Our yards and chandlers need a removable winch handle for the sheet and halyard winches of sailing boats. Crews lose handles overboard, and wind hard loads with two hands.

1. Volume: 8,000 a year.
2. It fits the standard eight-point winch socket, 17.46 mm across flats. The socket's splines run 22 mm down from its flat rim. Below them is a clear round well, 25 mm across, that ends 30 mm below the rim. Play across flats is at most 0.4 mm.
3. Crank radius is the standard 203 mm.
4. The crew winds with one hand round an upright grip, with one palm on top, or with both. A gloved hand needs 90 mm of grip, at most 40 mm thick. The palm needs a rest at least 50 mm across.
5. Grip and palm rest each turn freely and independently, with at most 0.6 mm of end play.
6. It carries 350 N sideways at the grip's middle, in both directions, with a factor of 1.5 on yield. With 250 N more on the palm rest, pushing the same way, nothing bends for good. The palm may also press down with 250 N.
7. It locks itself into the socket when let go, and holds against a 100 N upward pull. One hand puts it in and frees it. Holding the release open takes 5 to 15 N, so that a brushing rope doesn't free it.
8. The arm's grip end clears the rim's plane by at least 30 mm, for knuckles. Nothing stands more than 230 mm above the rim.
9. Mass is at most 500 g.
10. It lives on deck in salt spray, sun and frost, with an occasional fresh-water rinse, and must not seize.
11. The running parts can be opened for cleaning with hand tools.
12. It is black, with red trim that cannot chip or rub off.

## Design

**What two hands do to a tall handle**

A hand at the grip's middle puts 350 N × 0.203 m = 71 N m into the winch. That hand works about 106 mm above the socket's rim, so it also tilts the stud with 37 N m and twists the arm. A second hand on the palm rest, 183 mm up, brings the totals to 122 N m of torque and 83 N m of tilt. This case sizes the shaft and the arm. The socket fixes the stud's size, so there I can only shape the metal well.

**An arm that climbs**

A flat arm on the rim is the simplest, but its underside would fail the 30 mm knuckle clearance. The arm therefore climbs from a 17 mm high hub to a boss whose underside is 34 mm up.

Stainless steel would suit the salt, but the arm has over 90 cm³ of metal: more than 720 g in steel against some 250 g in aluminium. I choose 6061-T6, black anodised, with a yield of 240 MPa.

The bar stays solid. With both hands on, the twist at the outer end of the name recess gives 51 N m / (0.25 × 26.5 × 12.4² mm³) = 50 MPa in shear. That stress goes with one over the square of the thickness, so a lightening pocket costs strength quickly.

The stud is part of the arm. It is 17.2 mm across flats, which leaves 0.26 mm of play. Its weakest section is an 18.6 mm circle with a 10 mm bore. One hand gives 61 MPa of shear (71 N m / 1,158 mm³) and 64 MPa of bending (37 N m / 579 mm³), which combine to about 124 MPa. A factor of 1.5 asks for a yield of 186 MPa, more than common die-cast alloys give, so the arm is forged. The dies ask for 3 degrees of draft, round edges and spare metal on the working faces. The stud is forged round and milled to eight points with round roots.

**A lock that grips by shape**

Sprung balls in the stud would be simpler. To resist a 100 N pull, though, they would need about 100 N at every removal, where the brief asks for a release that takes at most 15 N.

Instead, a square plate turns under the stud. Lined up with the points, it passes the socket. Turned by 22.5 degrees, its corners lie under the splines. The plate is 16.5 mm square, its rounded corners reach 11.17 mm from the axis, and the splines' inner edges are at 9.45 mm, so each corner reaches 1.7 mm under. Side play can take about 0.3 mm of that.

An 8 mm stainless spindle joins the plate to a thumb switch on the hub. The switch's lug stops against both flanks of a notch, which times the plate. A torsion spring in the hub shuts the lock. An upward pull runs from the hub into the switch, the cross pin, the spindle and the plate. The pin bears on about 35 mm² of plastic, so 100 N gives 3 MPa.

An acetal isolator carries the spindle in the stud and keeps it off the aluminium. The lock is open to water, which drains down the bore.

**One shaft, two hands turning**

Grip and knob run on one fixed shaft. Plain bearings would drag: a 250 N palm push × 0.2 friction × 11 mm is about 0.55 N m against the palm on every turn. Four rows of twelve 4.76 mm balls run freely instead. Polyamide-imide balls do not rust, and all 48 weigh under 4 g, against about 22 g in steel.

Rows one and two lie near the grip's ends, 91.5 mm apart. Rows three and four lie in the knob, above and below the palm's side push, so the push doesn't tip it. The lower row of each pair also takes the palm's thrust, about 21 N a ball, in tracks dished 0.5 mm deep.

The shaft is 14.03 mm cold-drawn 316 with a yield of 350 MPa. At the arm's face, two hands bend it with 50 N m / 271 mm³ = 184 MPa. A 10 mm shaft would see about 510 MPa and bend. It is pressed 17 mm into the boss at full diameter, so no step lies where bending is highest. Pressure on the aluminium is about 6 × 55 N m / (14 × 17² mm³) = 82 MPa. A 10 mm stub is riveted over below.

A wide washer is screwed to the shaft's end over a few shims, not down on the balls. Shaft and shims thus set the end play, and the screw cannot clamp the bearings. With a fixed length, moulding scatter, estimated at ±0.5 mm, would make single handles loose or tight. The shaft therefore ends 1 mm below the washer, and each handle gets the shims it needs, from 0.5 to 1.5 mm in steps of 0.1 mm.

**Hand surfaces and red lines**

At 8,000 a year, injection moulds suit everything the hand touches.

- **Grip and bushing:** glass-filled PBT, which hardly swells in water. Both are the same plastic, so the bushing's 0.2 mm of play lasts in sun and frost.
- **Red washer:** acetal, between grip and knob. It carries row three.
- **Knob support:** acetal, with both knob races and a drain.
- **Cap:** a red ASA core with black TPU moulded over it. The core's rim stays bare as the second red line.
- **Plug:** black ASA. It snaps in over the screw and can be prised out.
- **Switch and isolator:** glass-filled PBT and acetal, moulded too.

The red is the plastic's own colour, so nothing can chip.

**Other metal parts**

The shaft and spindle are turned, the lock plate is stamped and the spring is coiled. The balls, spring pin, shims, washers and M5 × 12 screw are bought, the metal ones in stainless.

**Putting it together**

1. Press the shaft into the anodised arm with jointing compound, and rivet it.
2. Press in the isolator. Rivet the plate to the spindle and push the spindle up through the stud.
3. Drop in the spring, wind the switch 25 degrees on its leg until the lug finds the notch, and drive in the pin.
4. Lay row one in grease, lower the grip, load row two, and add the bushing and the washer.
5. Snap the cap to the support. Lay row three, lower the knob and load row four.
6. Fit the washers and the screw over 1.5 mm of shims, read how far the knob lifts, and take out shims until 0.4 mm is left. Then put threadlocker on the screw and snap in the plug.

**Check against the brief**

1. Volume: met; forging and moulding suit 8,000 a year.
2. Socket: met. Play is 0.26 mm, and the lock ends about 26.5 mm below the rim.
3. Crank radius: met, 203 mm.
4. Hand room: met. The grip is 101 mm long and at most 35 mm thick; the knob is 61 mm across.
5. Free turning: met at the bench, not shown in frost. The two are independent. End play is 0.44 mm as drawn (0.2 mm at the washer, 0.24 mm in the top race). The shims set each handle to 0.4 mm, give or take 0.05 mm for their steps and an estimated 0.05 mm for their thickness and the reading, so to 0.5 mm at most. Over 30 degrees of cooling, though, the plastic stack shrinks roughly 0.1 mm more than the steel shaft, which uses up the rest of the 0.6 mm. The shim setting must be worked out for frost and sun.
6. Strength:
   - One hand: missed at the fillet. The factor at the stud's root is 1.9 on nominal stress, but the 0.5 mm fillet there may see a local peak of an estimated 270 MPa, above yield.
   - Two hands: missed. The root reaches 232 MPa against 240, before the fillet's peak. By the one-hand estimate that peak is 270 × 232 / 124 = 505 MPa, so before any test the root needs a larger fillet, sunk into the shoulder to clear the socket's rim, and a stronger forging alloy, which may stand salt less well. These must be worked out together: the stud's points reach 11.7 mm from the axis and the shoulder 14.2 mm, which leaves 2.5 mm for both the sunk fillet and the face that sits on the rim. Repeated two-handed twisting is also near the bar's fatigue strength, so its thickness must be worked out with the new alloy.
   - Palm thrust: to be tested for dents in the acetal tracks. It also tilts the stud with 250 N × 0.203 m = 51 N m. On top of both side pushes that makes √(83² + 51²) = 97 N m and 248 MPa at the root: missed, so the new root must be sized for this case.
7. Lock: the 100 N pull is met by calculation, and one hand works it. The spring gives an estimated 117 N mm at rest, wound 25 degrees, and 117 × 47.5 / 25 = 222 N mm when open. Holding it open thus takes 222 N mm / 27.5 mm = 8.1 N at the switch's tip and 222 N mm / 18 mm = 12.3 N at its crest, so this is met by calculation too.
8. Room: met, with 34 mm of clearance and 206 mm of height.
9. Mass: missed, at about 600 g. The solid arm and the 190 g shaft are the price of two-handed strength. A shaft of high-strength aluminium, at 190 g × 2.8 / 8.0 = 67 g, would bring the handle to about 480 g, still to be weighed; its riveting, its wear under the balls, its corrosion in salt and its fatigue at the arm's face must be tested.
10. Salt and weather: to be tested. The spring's leg stands in a blind hole in the anodised arm, so the lock depends on its rinse. As that is only occasional, the hole needs a drain or a plastic bush.
11. Cleaning: met, with a blade and an 8 mm socket. Lifted off the shaft, the knob drops row four and the grip row two, so this is done over a bowl. A pressed bushing would keep the row from being reloaded from above; this one slides out, and in use the red washer keeps it down. The shims must go back under the wide washer, which would otherwise clamp the balls.
12. Colour: met. Red washer and cap core are coloured right through.

Other weak spots remain. Hard side loads press single balls on the plain shaft, so the balls are wearing parts; the worst ball's load, and from it their size, must be worked out before release. Cap and plug hold on ramps with 0.45 and 0.4 mm of overlap, and their pull-off force needs testing. The spring's hole has no lead-in, so it needs care in assembly.

**Open points**

The model below doesn't have these changes yet, and all hold up its release:

- the stud's root and alloy, first of all, as a handle that snaps can throw the crew
- the lighter shaft
- the bar's thickness and the balls' size
- the shim setting for frost and sun
- the drain or plastic bush for the spring's leg

design.py (build123d, millimetres) builds the pieces and their assembly, and ends with product, the parts list, where each made piece names the folder of its shop programs. Its other words: bodies: what moves as one, the first standing still; joins: how the copies of a body hold; joints: a tree, each at 0 in the pose drawn; stops: copies that meet at the end of a range; springs: their two ends; order: each copy with the way it comes from, and how far; show: about six seconds of the product at work; stands: false if it is held, hung or bolted down; mounted: what a wall, door or bench holds; set: formed after fitting; part_of: the larger machine; carries: the load of its use; yearly: how many are made in a year; spec: the ratings, loads, sizes and flows of such a product.

FILE: design.py
"""Lock-in winch handle with a ball-bearing grip and palm knob."""

import math

from build123d import *


BASE = (Align.CENTER, Align.CENTER, Align.MIN)
DOME = ((-0.08, 1), (-1, 0.3))  # directions of the cap's outlines at the rim and at the plug


def tan(degrees):
    return math.tan(math.radians(degrees))


def polar(r, degrees):
    return r * math.cos(math.radians(degrees)), r * math.sin(math.radians(degrees))


# Arm; heights run from the shoulder that lies on the winch
crank = 203
hub_d, hub_h = 35, 17
boss_d, boss_z, boss_top = 30, 34, 54
neck_w, neck_r = 23, 40
top_knees, under_knees, under_z = (19, 188), (9, 179, 194), 39
knee_r, edge_r, forge_draft = 25, 2, 3
recess_span, recess_w, recess_depth, recess_draft, recess_r = (30, 129), (17, 13.5), 0.8, 35, 1
shoulder_d, shoulder_h = 28.4, 2
seat_h, seat_taper, hub_seat_d, boss_seat_d = 0.8, 30, 20.5, 24  # faced pads under switch and grip
hub_seat, boss_seat = hub_h + seat_h, boss_top + seat_h
near, far = -2 * hub_d, crank + 2 * boss_d
top_line = [(near, hub_h), (top_knees[0], hub_h), (top_knees[1], boss_top), (far, boss_top)]
under_line = [(near, 0), (under_knees[0], 0), (under_knees[1], under_z), (under_knees[2], boss_z), (far, boss_z)]

# Stud, for the international eight-point winch socket of 17.46 mm (11/16 in) across flats
stud_af, stud_l, stud_points, point_r = 17.2, 22, 8, 1.2
root_d, flute_r = 18.6, 3  # round roots that clear the socket's splines
lead_w, lead_angle = 2, 30
root_fillet = 0.5  # between stud and shoulder
tip_r = stud_af / math.sqrt(2) - point_r * (math.sqrt(2) - 1)

# Lock plate and thumb switch
swing = 180 / stud_points
plate_af, plate_t, flange_d, flange_t = 16.5, 2, 16, 1.2
plate_z = -stud_l - flange_t - plate_t
switch_rows = [(0, 10.7, 30, 3), (3.5, 10.6, 30, 2.8), (18, 6, 20, 2.2)]  # height, radius, the fin's reach and half width
cheek_l, cheek_in = 5, 0.4
crest_h, crest_y, crest_slope, crest_r = 17, 18, 9, 0.8
fin_l, fin_heel, fin_lift, fin_tip = 27.5, 14, 2.5, 2

# Clearances, fits, draft and lead-ins
run_play, run_gap, lock_play, stack_play, slide_play, press_fit, core_draft, lead_in = 0.3, 0.6, 0.5, 0.2, 0.2, 0.1, 0.6, 0.3

# Inside the lock
bore_d, well_d, well_depth, isolator_l = 10, 16, 11, 8
spindle_d, spindle_top, spindle_chamfer = 8, 27, 0.5
tenon_d, tenon_af, tenon_play, rivet_d, rivet_h = 7, 5.5, 0.1, 8.5, 0.8
pin_d, pin_l, pin_z, pin_wall, pin_slit = 3, 20, 21.3, 0.3, 0.3
spigot_l, socket_d, socket_depth, lug_w, lug_at = 3, 8.3, 13, 3.6, 11.5
notch_w, notch_at, notch_depth = 4, 12, 3.5
room_rows = [(0, (9, 22), (13.6, 6)), (13, (7.5, 16), (8.6, 4.4))]  # height, centres and widths of the fin's hollow
wire_d, coil_d, coil_pitch, coil_turns, knee_bend_r, preload = 1.4, 13, 1.6, 3, 2.1, 25
low_leg_l, top_leg_l, leg_hole_d, leg_hole_depth, knee_dip = 3.5, 7, 1.6, 4.5, 0.5
slot_at, slot_l, slot_w, slot_depth, coring_w = 7.1, 2.9, 1.7, 8, 1.2
switch_z, well_z = hub_seat + lock_play, hub_seat - well_depth
coil_z = well_z + knee_bend_r - knee_dip
leg_at, leg_skew = math.hypot(coil_d / 2, knee_bend_r), math.degrees(math.atan2(knee_bend_r, coil_d / 2))
low_leg = (*polar(leg_at, 270 - 2 * leg_skew), coil_z - knee_bend_r - low_leg_l)
top_leg = (0, -leg_at, coil_z + coil_turns * coil_pitch + knee_bend_r + top_leg_l)
notch_inset = math.degrees((notch_w - lug_w) / 2 / lug_at)
notch_ends = (90 + notch_inset, 90 + swing - notch_inset)

# Grip, red washer and knob; outlines are (radius, height) from each piece's underside, and the cap's from its seam with the support
grip_z, grip_l = boss_seat + run_gap, 101.3
grip_foot = [(14.5, 0), (17.3, 3.6), (16, 6.4)]
grip_barrel = [(13, 15), (16.2, 62), (15, grip_l)]
ring_z, ring_d, ring_t, ring_r = grip_z + grip_l, 29.6, 3, 0.6
knob_z, knob_d, support_h = ring_z + ring_t + run_gap, 61, 22.5
knob_neck, knob_flare = [(14.5, 0), (16.5, 7), (19.5, 11.3)], (28, 16.5)
cap_z, band_h, cap_h = knob_z + support_h, 2.7, 23
cap_crown, cover_lip, lip_round = [(29.3, 10), (26.3, 15.8), (19.4, 19.6)], (17.9, 18.7), 1.4
plug_rim = (17.5, 20.2)

# Inside grip and knob
foot_d, foot_fit, foot_l, foot_lead = 14, 0.03, 17, 1
shaft_d, shaft_top, shaft_chamfer = foot_d + foot_fit, 191, 0.4
stub_d, stub_hole, flare_d, cup_d, cup_depth = 10, 10.5, 12.5, 7, 2.5
screw_d, screw_l, head_af, head_h = 5, 12, 8, 3.5
tap_drill_d, tap_drill_depth, thread_depth = 4.2, 18, 14
washer_d, washer_hole, washer_t, serrated_d, serrated_t, serrations = 20, 5.3, 1.6, 10, 0.6, 11
shim_d, shim_hole, shim_t = 10, 5.1, 1  # the middle thickness; each handle gets 0.5 to 1.5 mm, which sets its end play
washer_z = shaft_top + shim_t
ball_d, row_count, track_r, track_depth = 4.76, 12, 9.4, 0.5
race_r, race_wrap, race_cone, race_mouth, lip_r = 2.5, 30, 30, 0.5, 11
shelf_r, shelf_t, shelf_slope = 7.5, 1.6, 15
race_z = ball_d - race_r - track_depth - run_gap  # centre of the thrust race, above the underside of grip and knob
shelf_z = race_z + polar(race_r, race_wrap)[0]
bushing_d, bushing_bore, bushing_l = 24.8, 17.5, 6
sleeve_d, sleeve_h = 28, washer_z - run_gap - knob_z
knob_floor = [(14.25, 8.3), (15.2, 8.3), (17.7, 13.4), (27.4, 18.2)]
drain_at, drain_l, drain_w = 15.1, 4, 1.5  # a slot down the back of the neck
rib_outline, rib_count, rib_t, key_depth = [(17.5, 12), (26.7, 17.3), (26.6, 21.5), (24, 21.5)], 6, 1.2, 3.3
snap_r, snap_l, snap_play, corner_r = 27.6, 4, 0.1, 0.5
snap_fit, hook_fit = 0.15, 0.1  # how far bead and hooks stay sprung when they are home; drawn unsprung
barb, barb_at, barb_land, barb_angle = 0.55, 1.2, 0.3, 30
barb_z = -barb_at - barb / tan(barb_angle)
skirt_outside = [(snap_r - lead_in, -snap_l), (snap_r + barb, barb_z - barb_land), (snap_r + barb, barb_z), (snap_r, -barb_at), (snap_r, 0)]
collar_r, collar_z, ledge_z = 15, 11.5, 17.5
core_outside = [(28.3, band_h), (27.3, 9), (24, 14.6), (17.8, ledge_z)]
core_inside = [(25.6, band_h), (24.8, 8.5), (22.4, 12.8), (17, 15.3)]
plug_t, hook_w, hook_t, hook_barb, hook_tip = 2.4, 6, 1.2, 0.5, (14.6, 9.3)
hook_r, hook_z = collar_r - snap_play, collar_z + snap_play + hook_fit
hook_outside = [(hook_r, ledge_z), (hook_r, hook_z), (hook_r + hook_barb, hook_z - hook_barb), hook_tip]  # a ramp each way, so that it goes in and comes out
pry_w, pry_h = 5, 1  # a notch for a blade under the plug's rim
gate_room = 0.6  # for a gate's stub, at a flat on the bushing and one in the seam behind the plug
bushing_flat, plug_flat = bushing_d / 2 - gate_room, core_outside[-1][0] - gate_room
row_z = [boss_seat - track_depth + ball_d / 2, ring_z - bushing_l - race_r, ring_z + ring_t - track_depth + ball_d / 2, washer_z - stack_play - ball_d / 2]


def teardrop(centres, widths):
    """Two round ends on the y axis, joined by tangents."""
    (y0, y1), r0, r1 = centres, widths[0] / 2, widths[1] / 2
    lean = math.degrees(math.asin((r0 - r1) / (y1 - y0)))
    (x0, dy0), (x1, dy1) = polar(r0, lean), polar(r1, lean)
    with BuildSketch() as shape:
        with BuildLine(Plane.XY):
            wide = ThreePointArc((-x0, y0 + dy0), (0, y0 - r0), (x0, y0 + dy0))
            narrow = ThreePointArc((x1, y1 + dy1), (0, y1 + r1), (-x1, y1 + dy1))
            Line(wide @ 1, narrow @ 0)
            Line(narrow @ 1, wide @ 0)
        make_face()
    return shape.sketch


def name_recess():
    """The shallow forged hollow in the arm's sloping top."""
    (y0, z0), (y1, z1) = top_line[1:3]
    slope = math.atan2(z1 - z0, y1 - y0)
    plane = Plane((0, y0, z0), x_dir=(1, 0, 0), z_dir=(0, -math.sin(slope), math.cos(slope)))
    centres = [(y - y0) / math.cos(slope) + inward * w / 2 for y, w, inward in zip(recess_span, recess_w, (1, -1))]
    outline = teardrop(centres, recess_w)
    with BuildPart() as body:
        with BuildSketch(plane):
            add(outline)
        extrude(amount=-recess_depth, taper=recess_draft)
        fillet(body.faces().filter_by(plane).sort_by(SortBy.AREA)[0].edges(), recess_r)
    return body.part


def arm_body(pad_h=seat_h):
    """The arm's forged faces, without stud and holes; the bar is solid, as the tall grip twists it."""
    bar = teardrop((0, crank), (hub_d + 2 * (boss_top - hub_h) * tan(forge_draft), neck_w))
    recess = name_recess()
    with BuildPart() as arm:
        with BuildSketch(Plane.XY.offset(boss_top + 1)) as plan:
            add(bar)
            with Locations((0, crank)):
                Circle(boss_d / 2)
            fillet(plan.vertices().filter_by_position(Axis.Y, crank - boss_d / 2, crank - 1), neck_r)
        extrude(amount=-boss_top - 2, taper=forge_draft)
        with BuildSketch(Plane.YZ) as side:
            Polygon(*under_line, *top_line[::-1], align=None)
            fillet(side.vertices().filter_by_position(Axis.X, 0, crank), knee_r)
        extrude(amount=hub_d, both=True, mode=Mode.INTERSECT)
        flanks = arm.faces().filter_by(lambda face: abs(face.normal_at().Z) < 0.5)
        fillet([edge for edge in arm.edges() if sum(edge in face.edges() for face in flanks) == 1], edge_r)
        add(recess, mode=Mode.SUBTRACT)
        Cone(shoulder_d / 2, shoulder_d / 2 + shoulder_h, shoulder_h, align=BASE)
        for y, z, d in ((0, hub_h, hub_seat_d), (crank, boss_top, boss_seat_d)):
            with Locations((0, y, z)):
                Cone(d / 2, d / 2 - pad_h * tan(seat_taper), pad_h, align=BASE)
    return arm.part


def make_arm():
    body = arm_body()
    with BuildPart() as arm:
        with BuildSketch():
            RectangleRounded(stud_af, stud_af, point_r)
            RectangleRounded(stud_af, stud_af, point_r, rotation=45)
            with PolarLocations(root_d / 2 + flute_r, stud_points, swing):
                Circle(flute_r, mode=Mode.SUBTRACT)
        extrude(amount=-stud_l)
        with Locations((0, 0, -stud_l)):
            Cone(tip_r - lead_w, tip_r - lead_w + stud_l * tan(lead_angle), stud_l, align=BASE, mode=Mode.INTERSECT)
        add(body)
        shoulder = arm.faces().filter_by(Plane.XY).sort_by_distance((0, 0, 0))[0]
        fillet(shoulder.inner_wires()[0].edges(), root_fillet)
        with Locations((0, 0, hub_seat)):
            CounterBoreHole(bore_d / 2, well_d / 2, well_depth)
        with Locations((*low_leg[:2], well_z)):
            Hole(leg_hole_d / 2, leg_hole_depth)
        with BuildSketch(Plane.XY.offset(hub_seat)):  # the notch whose flanks stop the switch
            Polygon((0, 0), *(polar(notch_at, end) for end in notch_ends), align=None)
            offset(amount=notch_w / 2)
        extrude(amount=-notch_depth, mode=Mode.SUBTRACT)
        with Locations(Plane((0, crank, boss_z), z_dir=(0, 0, -1))):
            CounterSinkHole(stub_hole / 2, flare_d / 2, counter_sink_angle=90)
        with Locations((0, crank, boss_seat)):
            Hole(foot_d / 2, foot_l)
        with Locations((0, crank, boss_seat + race_r - track_depth)):  # the dished track of the lowest ball row
            Torus(track_r, race_r, mode=Mode.SUBTRACT)
    return arm.part


def make_isolator():
    with BuildPart() as isolator:
        Cylinder(flange_d / 2, flange_t, align=BASE)
        Cylinder((bore_d + press_fit) / 2, flange_t + isolator_l, align=BASE)
        chamfer(isolator.edges().sort_by(Axis.Z)[-1], lead_in)
        with BuildSketch(Plane.XY.offset(flange_t + isolator_l)):
            Circle((spindle_d + run_play + press_fit) / 2)
        extrude(amount=-flange_t - isolator_l, taper=-core_draft, mode=Mode.SUBTRACT)
    return isolator.part


def tenon(play=0):
    with BuildSketch() as section:
        Circle((tenon_d + play) / 2)
        Rectangle(tenon_af + play, 2 * tenon_d, mode=Mode.INTERSECT)
    return section.sketch


def make_lock_plate():
    """The hole lies askew by the lock's swing, so that at rest the corners stand between the stud's points."""
    hole = tenon(tenon_play)
    with BuildPart() as plate:
        with BuildSketch():
            RectangleRounded(plate_af, plate_af, point_r)
            add(hole, rotation=swing, mode=Mode.SUBTRACT)
        extrude(amount=plate_t)
    return plate.part


def make_lock_spindle():
    """Its origin is in the plate's underside, where the tenon is riveted over."""
    section = tenon()
    with BuildPart() as spindle:
        with Locations((0, 0, plate_t)):
            Cylinder(spindle_d / 2, spindle_top - plate_z - plate_t, align=BASE)
        chamfer(spindle.edges().sort_by(Axis.Z)[-1], spindle_chamfer)
        extrude(section, amount=plate_t)
        with Locations((0, 0, -rivet_h)):
            Cone(rivet_d / 2 - rivet_h, rivet_d / 2, rivet_h, align=BASE)
        with Locations(Plane.YZ.shift_origin((0, 0, pin_z - plate_z))):
            Hole(pin_d / 2)
    return spindle.part


def make_lock_spring():
    """A right-hand coil, which the switch winds tighter as it opens."""
    coil = Pos(0, 0, coil_z) * Rot(0, 0, 270 - leg_skew) * Helix(coil_pitch, coil_pitch * coil_turns, coil_d / 2)
    with BuildPart() as spring:
        with BuildLine() as path:
            add(coil)
            for end, tip, length, way in ((0, low_leg, low_leg_l, -1), (1, top_leg, top_leg_l, 1)):
                knee = Vector(tip) - (0, 0, way * length)
                Spline(coil @ end, knee, tangents=((coil % end) * way, (0, 0, way)))
                Line(knee, tip)
        with BuildSketch(Plane(low_leg)):
            Circle(wire_d / 2)
        sweep(path=path.wire())
    return spring.part


def make_switch():
    back = -switch_rows[0][1] - 1
    with BuildSketch() as spigot:  # runs in the hub's well; its lug swings in the notch
        Circle((well_d - run_play) / 2)
        SlotCenterPoint((0, lug_at / 2), (0, lug_at), lug_w)
    with BuildPart() as room:
        loft([Pos(0, 0, z) * teardrop(centres, widths) for z, centres, widths in room_rows])
        fillet(room.faces().sort_by(Axis.Z)[-1].edges(), crest_r)
        extrude(spigot.sketch, amount=crest_h, taper=-core_draft, mode=Mode.SUBTRACT)
    with BuildPart() as switch:
        for z, r, reach, nose in switch_rows:
            with BuildSketch(Plane.XY.offset(z)):
                with BuildLine():
                    ThreePointArc((-r, 0), (0, -r), (r, 0))
                    Polyline((r, 0), (r - cheek_in, cheek_l), (nose, reach), (-nose, reach), (cheek_in - r, cheek_l), (-r, 0))
                make_face()
        loft(ruled=True)
        with BuildSketch(Plane.YZ):
            Polygon((back, 0), (fin_heel, 0), (fin_l, fin_lift), (fin_l, fin_lift + fin_tip), (crest_y, crest_h),
                    (back, crest_h - (crest_y - back) * tan(crest_slope)), align=None)
        extrude(amount=-back, both=True, mode=Mode.INTERSECT)
        fillet(switch.faces().sort_by(Axis.Z)[-1].edges(), crest_r)
        add(room.part, mode=Mode.SUBTRACT)
        extrude(spigot.sketch, amount=-spigot_l)
        with BuildSketch(Plane.XY.offset(-spigot_l)):
            Circle(socket_d / 2)
        extrude(amount=socket_depth, taper=core_draft, mode=Mode.SUBTRACT)
        with BuildSketch(Plane.XY.offset(-spigot_l)):  # one slot takes the spring's upper leg; the two that core out the wall are too narrow for the wire
            with PolarLocations(slot_at, 1, 270):
                SlotOverall(slot_l, slot_w)
            with PolarLocations(slot_at, 2, 225, 90, endpoint=True):
                SlotOverall(slot_l, coring_w)
        extrude(amount=slot_depth, taper=core_draft, mode=Mode.SUBTRACT)
        with Locations(Plane.YZ.shift_origin((0, 0, pin_z - switch_z))):
            Hole(pin_d / 2)
    return switch.part


def make_spring_pin():
    with BuildPart() as pin:
        Cylinder(pin_d / 2, pin_l)
        chamfer(pin.edges().filter_by(GeomType.CIRCLE), pin_wall / 2)
        Hole(pin_d / 2 - pin_wall)
        Box(pin_d, pin_slit, pin_l, align=(Align.MIN, Align.CENTER, Align.CENTER), mode=Mode.SUBTRACT)
    return pin.part


def make_grip_shaft():
    """One diameter through the arm's face; the shoulder lies deep in the boss, where nothing bends it.
    Its origin is in the hollow stub, which is riveted out."""
    r, stub_r, stub_l, length = shaft_d / 2, stub_d / 2, boss_seat - foot_l - boss_z, shaft_top - boss_z
    with BuildPart() as shaft:
        with BuildSketch(Plane.XZ):
            Polygon((0, cup_depth + cup_d / 2 * tan(20)), (cup_d / 2, cup_depth), (cup_d / 2, 0), (flare_d / 2, 0), (stub_r, flare_d / 2 - stub_r),
                    (stub_r, stub_l), (r - lead_in, stub_l), (r, stub_l + foot_lead), (r, length), (0, length), align=None)
        revolve(axis=Axis.Z)
        chamfer(shaft.edges().sort_by(Axis.Z)[-1], shaft_chamfer)
        with Locations((0, 0, length)):
            Hole(screw_d / 2, thread_depth)
            Hole(tap_drill_d / 2, tap_drill_depth)
    return shaft.part


def ball_bore(high, length):
    """Half the section of a drafted bore. A shelf carries the lower race over the top of its balls, for the palm's thrust; the race at high runs out in a cone."""
    outer, low_lip = track_r + race_r, lip_r - high * tan(core_draft)
    shelf_root = (low_lip, shelf_z + shelf_t + (low_lip - shelf_r) * tan(shelf_slope))
    with BuildSketch() as section:
        with BuildLine(Plane.XY):
            Polyline((outer, high), (outer, length), (0, length), (0, 0), (outer + race_mouth, 0), (outer, race_mouth), (outer, race_z))
            lower = CenterArc((track_r, race_z), race_r, 0, 90 + race_wrap)
            upper = CenterArc((track_r, high), race_r, -race_cone, race_cone)
            cone = upper @ 0
            Polyline(lower @ 1, (shelf_r, shelf_z), (shelf_r, shelf_z + shelf_t), shelf_root, (lip_r, cone.Y - (cone.X - lip_r) / tan(race_cone)), cone)
        make_face()
        fillet(section.vertices().sort_by_distance(shelf_root)[0], corner_r)
    return section.sketch


def make_grip():
    bore = ball_bore(row_z[1] - grip_z, grip_l)
    with BuildPart() as grip:
        with BuildSketch(Plane.XZ):
            with BuildLine():
                foot = ThreePointArc(*grip_foot)
                barrel = ThreePointArc(*grip_barrel)
                Spline(foot @ 1, barrel @ 0, tangents=(foot % 1, barrel % 0))
                Polyline(barrel @ 1, (0, grip_l), (0, 0), foot @ 0)
            make_face()
            add(bore, mode=Mode.SUBTRACT)
        revolve(axis=Axis.Z)
        with Locations((0, 0, grip_l)):
            Hole(bushing_d / 2, bushing_l)
    return grip.part


def make_grip_bushing():
    """Slides out, so that the balls under it can be reloaded. Of the grip's own plastic, so that the fit stays the same in sun and frost."""
    with BuildPart() as bushing:
        Cylinder((bushing_d - slide_play) / 2, bushing_l, align=BASE)
        chamfer(bushing.edges().sort_by(Axis.Z)[0], lead_in / 2)
        Hole(bushing_bore / 2)
        split(bisect_by=Plane.YZ.offset(bushing_flat), keep=Keep.BOTTOM)
    return bushing.part


def make_red_washer():
    with BuildPart() as ring:
        Cylinder(ring_d / 2, ring_t, align=BASE)
        fillet(ring.edges().sort_by(Axis.Z)[-1], ring_r)
        Hole((foot_d + run_play) / 2)
        with Locations((0, 0, ring_t + race_r - track_depth)):  # the dished track of the knob's lower ball row
            Torus(track_r, race_r, mode=Mode.SUBTRACT)
    return ring.part


def make_knob_support():
    """The bead in its rim has a ramp each way: it strips off the mould, and draws the cap down on the seam.
    The ribs stop short of the rim, which must spring, and of the sleeve, round which a gutter leads to the drain."""
    bore = ball_bore(row_z[3] - knob_z, sleeve_h)
    bead_r, groove_r, rim = snap_r + snap_play, snap_r + snap_play + barb, (knob_d / 2, support_h)
    bead_z, groove_z = (support_h - barb_at - (r - snap_r + snap_fit) / tan(barb_angle) for r in (bead_r, groove_r))
    with BuildPart() as support:
        with BuildSketch(Plane.XY.offset(rib_outline[0][1])):
            with PolarLocations(track_r, rib_count):
                Rectangle(knob_d / 2, rib_t, align=(Align.MIN, Align.CENTER))
        extrude(amount=support_h, taper=core_draft)
        with BuildSketch(Plane.XZ):
            Polygon(*rib_outline, align=None)
        revolve(axis=Axis.Z, mode=Mode.INTERSECT)
        with BuildSketch(Plane.XZ) as section:
            with BuildLine():
                flare = Line(knob_neck[-1], knob_flare)
                Spline(*knob_neck, tangents=((0.2, 1), flare % 0))
                Spline(knob_flare, rim, tangents=(flare % 1, (0.03, 1)))
                Polyline(rim, (groove_r, support_h), (bead_r, bead_z + barb_land), (bead_r, bead_z), (groove_r, groove_z), (groove_r, groove_z - barb_land),
                         *knob_floor[::-1], (sleeve_d / 2, sleeve_h), (0, sleeve_h), (0, 0), knob_neck[0])
            make_face()
            fillet([section.vertices().sort_by_distance(corner)[0] for corner in knob_floor], corner_r)
            add(bore, mode=Mode.SUBTRACT)
        revolve(axis=Axis.Z)
        with BuildSketch():
            with Locations((0, drain_at)):
                SlotOverall(drain_l, drain_w)
        extrude(amount=support_h, taper=core_draft, mode=Mode.SUBTRACT)
    return support.part

def make_cap_core():
    """A dome whose rim shuts the cover's mould and stays in sight; its skirt snaps into the knob support and its collar takes the plug."""
    with BuildPart() as core:
        with BuildSketch(Plane.XZ) as section:
            with BuildLine():
                outside = Spline(*core_outside, tangents=DOME)
                inside = Spline(*core_inside, tangents=DOME)
                Polyline(outside @ 1, (collar_r + (ledge_z - collar_z) * tan(core_draft), ledge_z), (collar_r, collar_z), (core_inside[-1][0] - 0.2, collar_z), inside @ 1)
                Polyline(inside @ 0, (core_inside[0][0] + 0.2, -snap_l), *skirt_outside, (knob_d / 2, 0), (knob_d / 2, band_h), outside @ 0)
            make_face()
            fillet([section.vertices().sort_by_distance(corner)[0] for corner in ((snap_r, 0), core_outside[0], core_inside[-1])], corner_r)
        revolve(axis=Axis.Z)
        with Locations((0, 0, -snap_l)), PolarLocations(snap_r, rib_count):  # notches that key it on the support's ribs
            Box(2 * snap_l, rib_t, key_depth, align=BASE, mode=Mode.SUBTRACT)
    return core.part


def make_cap_cover():
    with BuildPart() as cover:
        with BuildSketch(Plane.XZ) as section:
            with BuildLine():
                inside = Spline(*core_outside, tangents=DOME)
                crown = Spline((knob_d / 2, band_h), *cap_crown, tangents=DOME)
                lip = RadiusArc(crown @ 1, cover_lip, -lip_round)
                Line(lip @ 1, inside @ 1)
                Line(inside @ 0, crown @ 0)
            make_face()
            fillet(section.vertices().sort_by_distance(core_outside[0])[0], corner_r)
        revolve(axis=Axis.Z)
    return cover.part

def make_knob_plug():
    """Hides the screw. Its four hooks draw it down on the core's ledge; a blade in the notch under its rim springs them out."""
    hook_in = hook_r - hook_t
    with BuildPart() as plug:
        with BuildSketch(Plane.XY.offset(ledge_z)):
            Rectangle(knob_d, hook_w)
            Rectangle(hook_w, knob_d)
        extrude(amount=hook_tip[1] - ledge_z, taper=core_draft)
        with BuildSketch(Plane.XZ):
            Polygon(*hook_outside, (hook_in + 0.1, hook_tip[1]), (hook_in, ledge_z), align=None)
        revolve(axis=Axis.Z, mode=Mode.INTERSECT)
        with BuildSketch(Plane.XZ) as section:
            with BuildLine():
                top = TangentArc((0, cap_h), plug_rim, tangent=(1, 0))
                under = TangentArc((0, cap_h - plug_t), (hook_in - 0.2, ledge_z + 1), tangent=(1, 0))
                Polyline(top @ 1, (plug_rim[0] + 0.1, ledge_z), (hook_in, ledge_z), under @ 1)
                Line(top @ 0, under @ 0)
            make_face()
            fillet([section.vertices().sort_by_distance(corner)[0] for corner in (plug_rim, under @ 1)], corner_r)
        revolve(axis=Axis.Z)
        with Locations((collar_r, 0, ledge_z)):
            Box(pry_w, pry_w, pry_h, align=(Align.MIN, Align.CENTER, Align.MIN), mode=Mode.SUBTRACT)
        split(bisect_by=Plane.ZX.offset(plug_flat), keep=Keep.BOTTOM)
    return plug.part


def make_ball():
    with BuildPart() as ball:
        Sphere(ball_d / 2)
    return ball.part


def make_shim():
    with BuildPart() as shim:
        Cylinder(shim_d / 2, shim_t, align=BASE)
        Hole(shim_hole / 2)
    return shim.part


def make_wide_washer():
    with BuildPart() as washer:
        Cylinder(washer_d / 2, washer_t, align=BASE)
        Hole(washer_hole / 2)
    return washer.part


def make_serrated_washer():
    with BuildPart() as washer:
        Cylinder(serrated_d / 2, serrated_t, align=BASE)
        Hole(washer_hole / 2)
        with PolarLocations(serrated_d / 2, serrations):
            Box(serrated_d / 4, serrated_t, serrated_t, align=BASE, mode=Mode.SUBTRACT)
    return washer.part


def make_screw():
    with BuildPart() as screw:
        with BuildSketch():
            RegularPolygon(head_af / 2, 6, major_radius=False)
        extrude(amount=head_h)
        with Locations((0, 0, -screw_l)):
            Cylinder(screw_d / 2, screw_l, align=BASE)
        chamfer(screw.edges().sort_by(Axis.Z)[0], 0.6)
    return screw.part


def on_stud(z):
    return Pos(0, 0, z + rivet_h - plate_z)


def on_shaft(z):
    return Pos(0, crank) * on_stud(z)


if __name__ == "__main__":
    ball = make_ball()
    assembly = Compound(children=[
        on_stud(0) * make_arm(),  # Arm-1
        on_stud(-stud_l - flange_t) * make_isolator(),  # Isolator-1
        on_stud(plate_z) * make_lock_spindle(),  # Lock spindle-1
        on_stud(plate_z) * Rot(0, 0, -swing) * make_lock_plate(),  # Lock plate-1
        on_stud(0) * make_lock_spring(),  # Lock spring-1
        on_stud(switch_z) * make_switch(),  # Switch-1
        on_stud(pin_z) * Rot(0, 90, 0) * make_spring_pin(),  # Spring pin-1
        on_shaft(boss_z) * make_grip_shaft(),  # Grip shaft-1
        *[on_shaft(z) * place * ball for z in row_z for place in PolarLocations(track_r, row_count)],  # Ball
        on_shaft(grip_z) * make_grip(),  # Grip-1
        on_shaft(ring_z - bushing_l) * make_grip_bushing(),  # Grip bushing-1
        on_shaft(ring_z) * make_red_washer(),  # Red washer-1
        on_shaft(knob_z) * make_knob_support(),  # Knob support-1
        on_shaft(shaft_top) * make_shim(),  # Shim-1
        on_shaft(washer_z) * make_wide_washer(),  # Wide washer-1
        on_shaft(washer_z + washer_t) * make_serrated_washer(),  # Serrated washer-1
        on_shaft(washer_z + washer_t + serrated_t) * make_screw(),  # Screw-1
        on_shaft(cap_z) * make_cap_core(),  # Cap core-1
        on_shaft(cap_z) * make_cap_cover(),  # Cap cover-1
        on_shaft(cap_z) * make_knob_plug(),  # Knob plug-1
    ])

UP, DOWN = [0, 0, 1], [0, 0, -1]
crank_force, palm_force = 350, 250  # on the grip, which gives 71 N m at the stud, and on the knob; two hands push the same way
rows = [[[f"Ball-{row * row_count + k + 1}" for k in range(first, row_count, 2)] for first in (0, 1)] for row in range(len(row_z))]

product = {
    "name": "Lock-in winch handle",
    "yearly": 8000,
    "pieces": {
        "Arm": {"folder": "arm", "material": "aluminium 6061-T6", "finish": "black anodised"},
        "Isolator": {"folder": "isolator", "material": "acetal (POM)", "finish": "black plastic"},
        "Lock spindle": {"folder": "lock_spindle", "material": "stainless steel 316", "finish": "stainless steel", "set": True},
        "Lock plate": {"folder": "lock_plate", "material": "stainless steel 316", "finish": "stainless steel"},
        "Lock spring": {"folder": "lock_spring", "material": "stainless spring steel 301", "finish": "stainless steel"},
        "Switch": {"folder": "switch", "material": "PBT-GF30", "finish": "black plastic"},
        "Grip shaft": {"folder": "grip_shaft", "material": "stainless steel 316", "finish": "stainless steel", "set": True},  # cold-drawn +C700, yield 350 MPa
        "Grip": {"folder": "grip", "material": "PBT-GF30", "finish": "black plastic"},
        "Grip bushing": {"folder": "grip_bushing", "material": "PBT-GF30", "finish": "black plastic"},
        "Red washer": {"folder": "red_washer", "material": "acetal (POM)", "finish": "#e0302c plastic"},  # UV-stabilised grade
        "Knob support": {"folder": "knob_support", "material": "acetal (POM)", "finish": "black plastic"},  # UV-stabilised grade
        "Cap core": {"folder": "cap_core", "material": "ASA", "finish": "#e0302c plastic"},
        "Cap cover": {"folder": "cap_cover", "material": "TPU", "finish": "black plastic"},
        "Knob plug": {"folder": "knob_plug", "material": "ASA", "finish": "black plastic"},
        "Ball": {"bought": "PAI bearing ball 3/16 in", "material": "polyamide-imide", "grams": 0.08, "finish": "brown plastic"},
        "Spring pin": {"bought": "ISO13337 3x20 light spring pin, stainless A4", "material": "stainless steel 316", "finish": "stainless steel"},
        "Shim": {"bought": "DIN988 5x10x1 shim, stainless A2", "material": "stainless steel 304", "finish": "stainless steel"},
        "Wide washer": {"bought": "washer 5.3 x 20 x 1.6, stainless A4", "material": "stainless steel 316", "finish": "stainless steel"},
        "Serrated washer": {"bought": "DIN6798 A5.3 serrated washer, stainless A2", "material": "stainless steel 304", "finish": "stainless steel"},
        "Screw": {"bought": "ISO4017 M5x12", "material": "stainless steel 316", "finish": "stainless steel"},
    },
    "bodies": {
        "arm": ["Arm-1"],
        "lock": ["Lock spindle-1", "Lock plate-1", "Switch-1", "Spring pin-1"],
        "grip": ["Grip-1", "Grip bushing-1", "Red washer-1"],  # the bushing lies loose in the grip and the washer on top; both may slip
        "knob": ["Knob support-1", "Cap core-1", "Cap cover-1", "Knob plug-1"],
    },
    "joins": [
        ["Grip shaft-1", "Arm-1", "press"], ["Grip shaft-1", "Arm-1", "stake"],  # fitted wet with jointing compound against salt water
        ["Isolator-1", "Arm-1", "press"],  # also shut in along its axis
        ["Lock spindle-1", "Lock plate-1", "stake"], ["Spring pin-1", "Lock spindle-1", "press"], ["Spring pin-1", "Switch-1", "press"],
        ["Cap core-1", "Knob support-1", "snap"],  # turned until the ribs find their notches, then closed in a press at about 1 kN
        ["Cap cover-1", "Cap core-1", "overmould"], ["Knob plug-1", "Cap core-1", "snap"],
    ],
    "joints": [
        {"name": "lock", "type": "hinge", "on": "arm", "moves": "lock", "at": on_stud(0).position, "axis": UP, "range": [0, swing]},
        {"name": "grip", "type": "hinge", "on": "arm", "moves": "grip", "at": on_shaft(grip_z).position, "axis": UP},
        {"name": "knob", "type": "hinge", "on": "arm", "moves": "knob", "at": on_shaft(knob_z).position, "axis": UP},
    ],
    "stops": [{"joint": "lock", "at": at, "between": ["Switch-1", "Arm-1"]} for at in (0, swing)],
    "springs": [{"copy": "Lock spring-1", "from": ["arm", on_stud(0).position + low_leg], "to": ["lock", on_stud(0).position + top_leg]}],
    "order": [
        {"put": ["Arm-1"]},
        {"put": ["Grip shaft-1"], "from": UP, "travel": 30},
        {"put": ["Isolator-1"], "from": DOWN, "travel": 15},
        {"group": "lock", "steps": [{"put": ["Lock spindle-1"]}, {"put": ["Lock plate-1"], "from": DOWN, "travel": 10}]},
        {"put": ["@lock"], "from": DOWN, "travel": 55},
        {"put": ["Lock spring-1"], "from": UP, "travel": 30},
        {"put": ["Switch-1"], "from": UP, "travel": 20},  # turned on the spring's leg by the preload before its lug drops into the notch
        {"put": ["Spring pin-1"], "from": [1, 0, 0], "travel": 30},
        *({"put": copies, "from": UP, "travel": 145} for copies in (*rows[0], ["Grip-1"])),  # the balls lie in their dished tracks, in a film of grease
        *({"put": copies, "from": UP, "travel": 55} for copies in (*rows[1], ["Grip bushing-1"], ["Red washer-1"], *rows[2])),
        {"group": "cap", "steps": [{"put": ["Cap core-1"]}, {"put": ["Cap cover-1"], "from": UP, "travel": 25}]},
        {"group": "knob", "steps": [{"put": ["Knob support-1"]}, {"put": ["@cap"], "from": UP, "travel": 25}]},
        {"put": ["@knob"], "from": UP, "travel": 55},
        *({"put": copies, "from": UP, "travel": 30} for copies in (*rows[3], ["Shim-1"], ["Wide washer-1"], ["Serrated washer-1"], ["Screw-1"])),  # the screw with threadlocker
        {"put": ["Knob plug-1"], "from": UP, "travel": 20},
    ],
    "show": [
        {"move": {"lock": swing}, "seconds": 1},
        {"move": {"lock": 0}, "seconds": 0.4},
        {"move": {"knob": 720}, "seconds": 1.5, "steady": True},
        {"move": {"grip": -360, "knob": 360}, "seconds": 1.7, "steady": True},
        {"move": {"lock": swing}, "seconds": 1},
        {"move": {"lock": 0}, "seconds": 0.4},
    ],
    "stands": False,
    "mounted": ["Arm-1"],  # the winch holds the stud, and the whole handle turns with it, both ways and without end
    "part_of": "sailing winch",
    "carries": [{"on": ["Grip-1"], "newtons": crank_force, "way": [1, 0, 0]}, {"on": ["Knob support-1"], "newtons": palm_force, "way": [1, 0, 0]}],
    "spec": {
        "size": [knob_d, None, None],
        "grams": 500,
        "loads": [
            {"on": "Grip-1", "newtons": crank_force, "way": [-1, 0, 0], "at": on_shaft(grip_z + grip_l / 2).position},
            {"on": "Knob support-1", "newtons": palm_force, "way": [-1, 0, 0], "at": on_shaft(cap_z).position},
            {"on": "Knob plug-1", "newtons": palm_force, "way": DOWN, "at": on_shaft(cap_z + cap_h).position},
            {"joint": "lock", "newtons": 100},
        ],
        "work": [{"drive": "lock", "by": "finger", "out": "lock", "travel": swing}],
    },
}
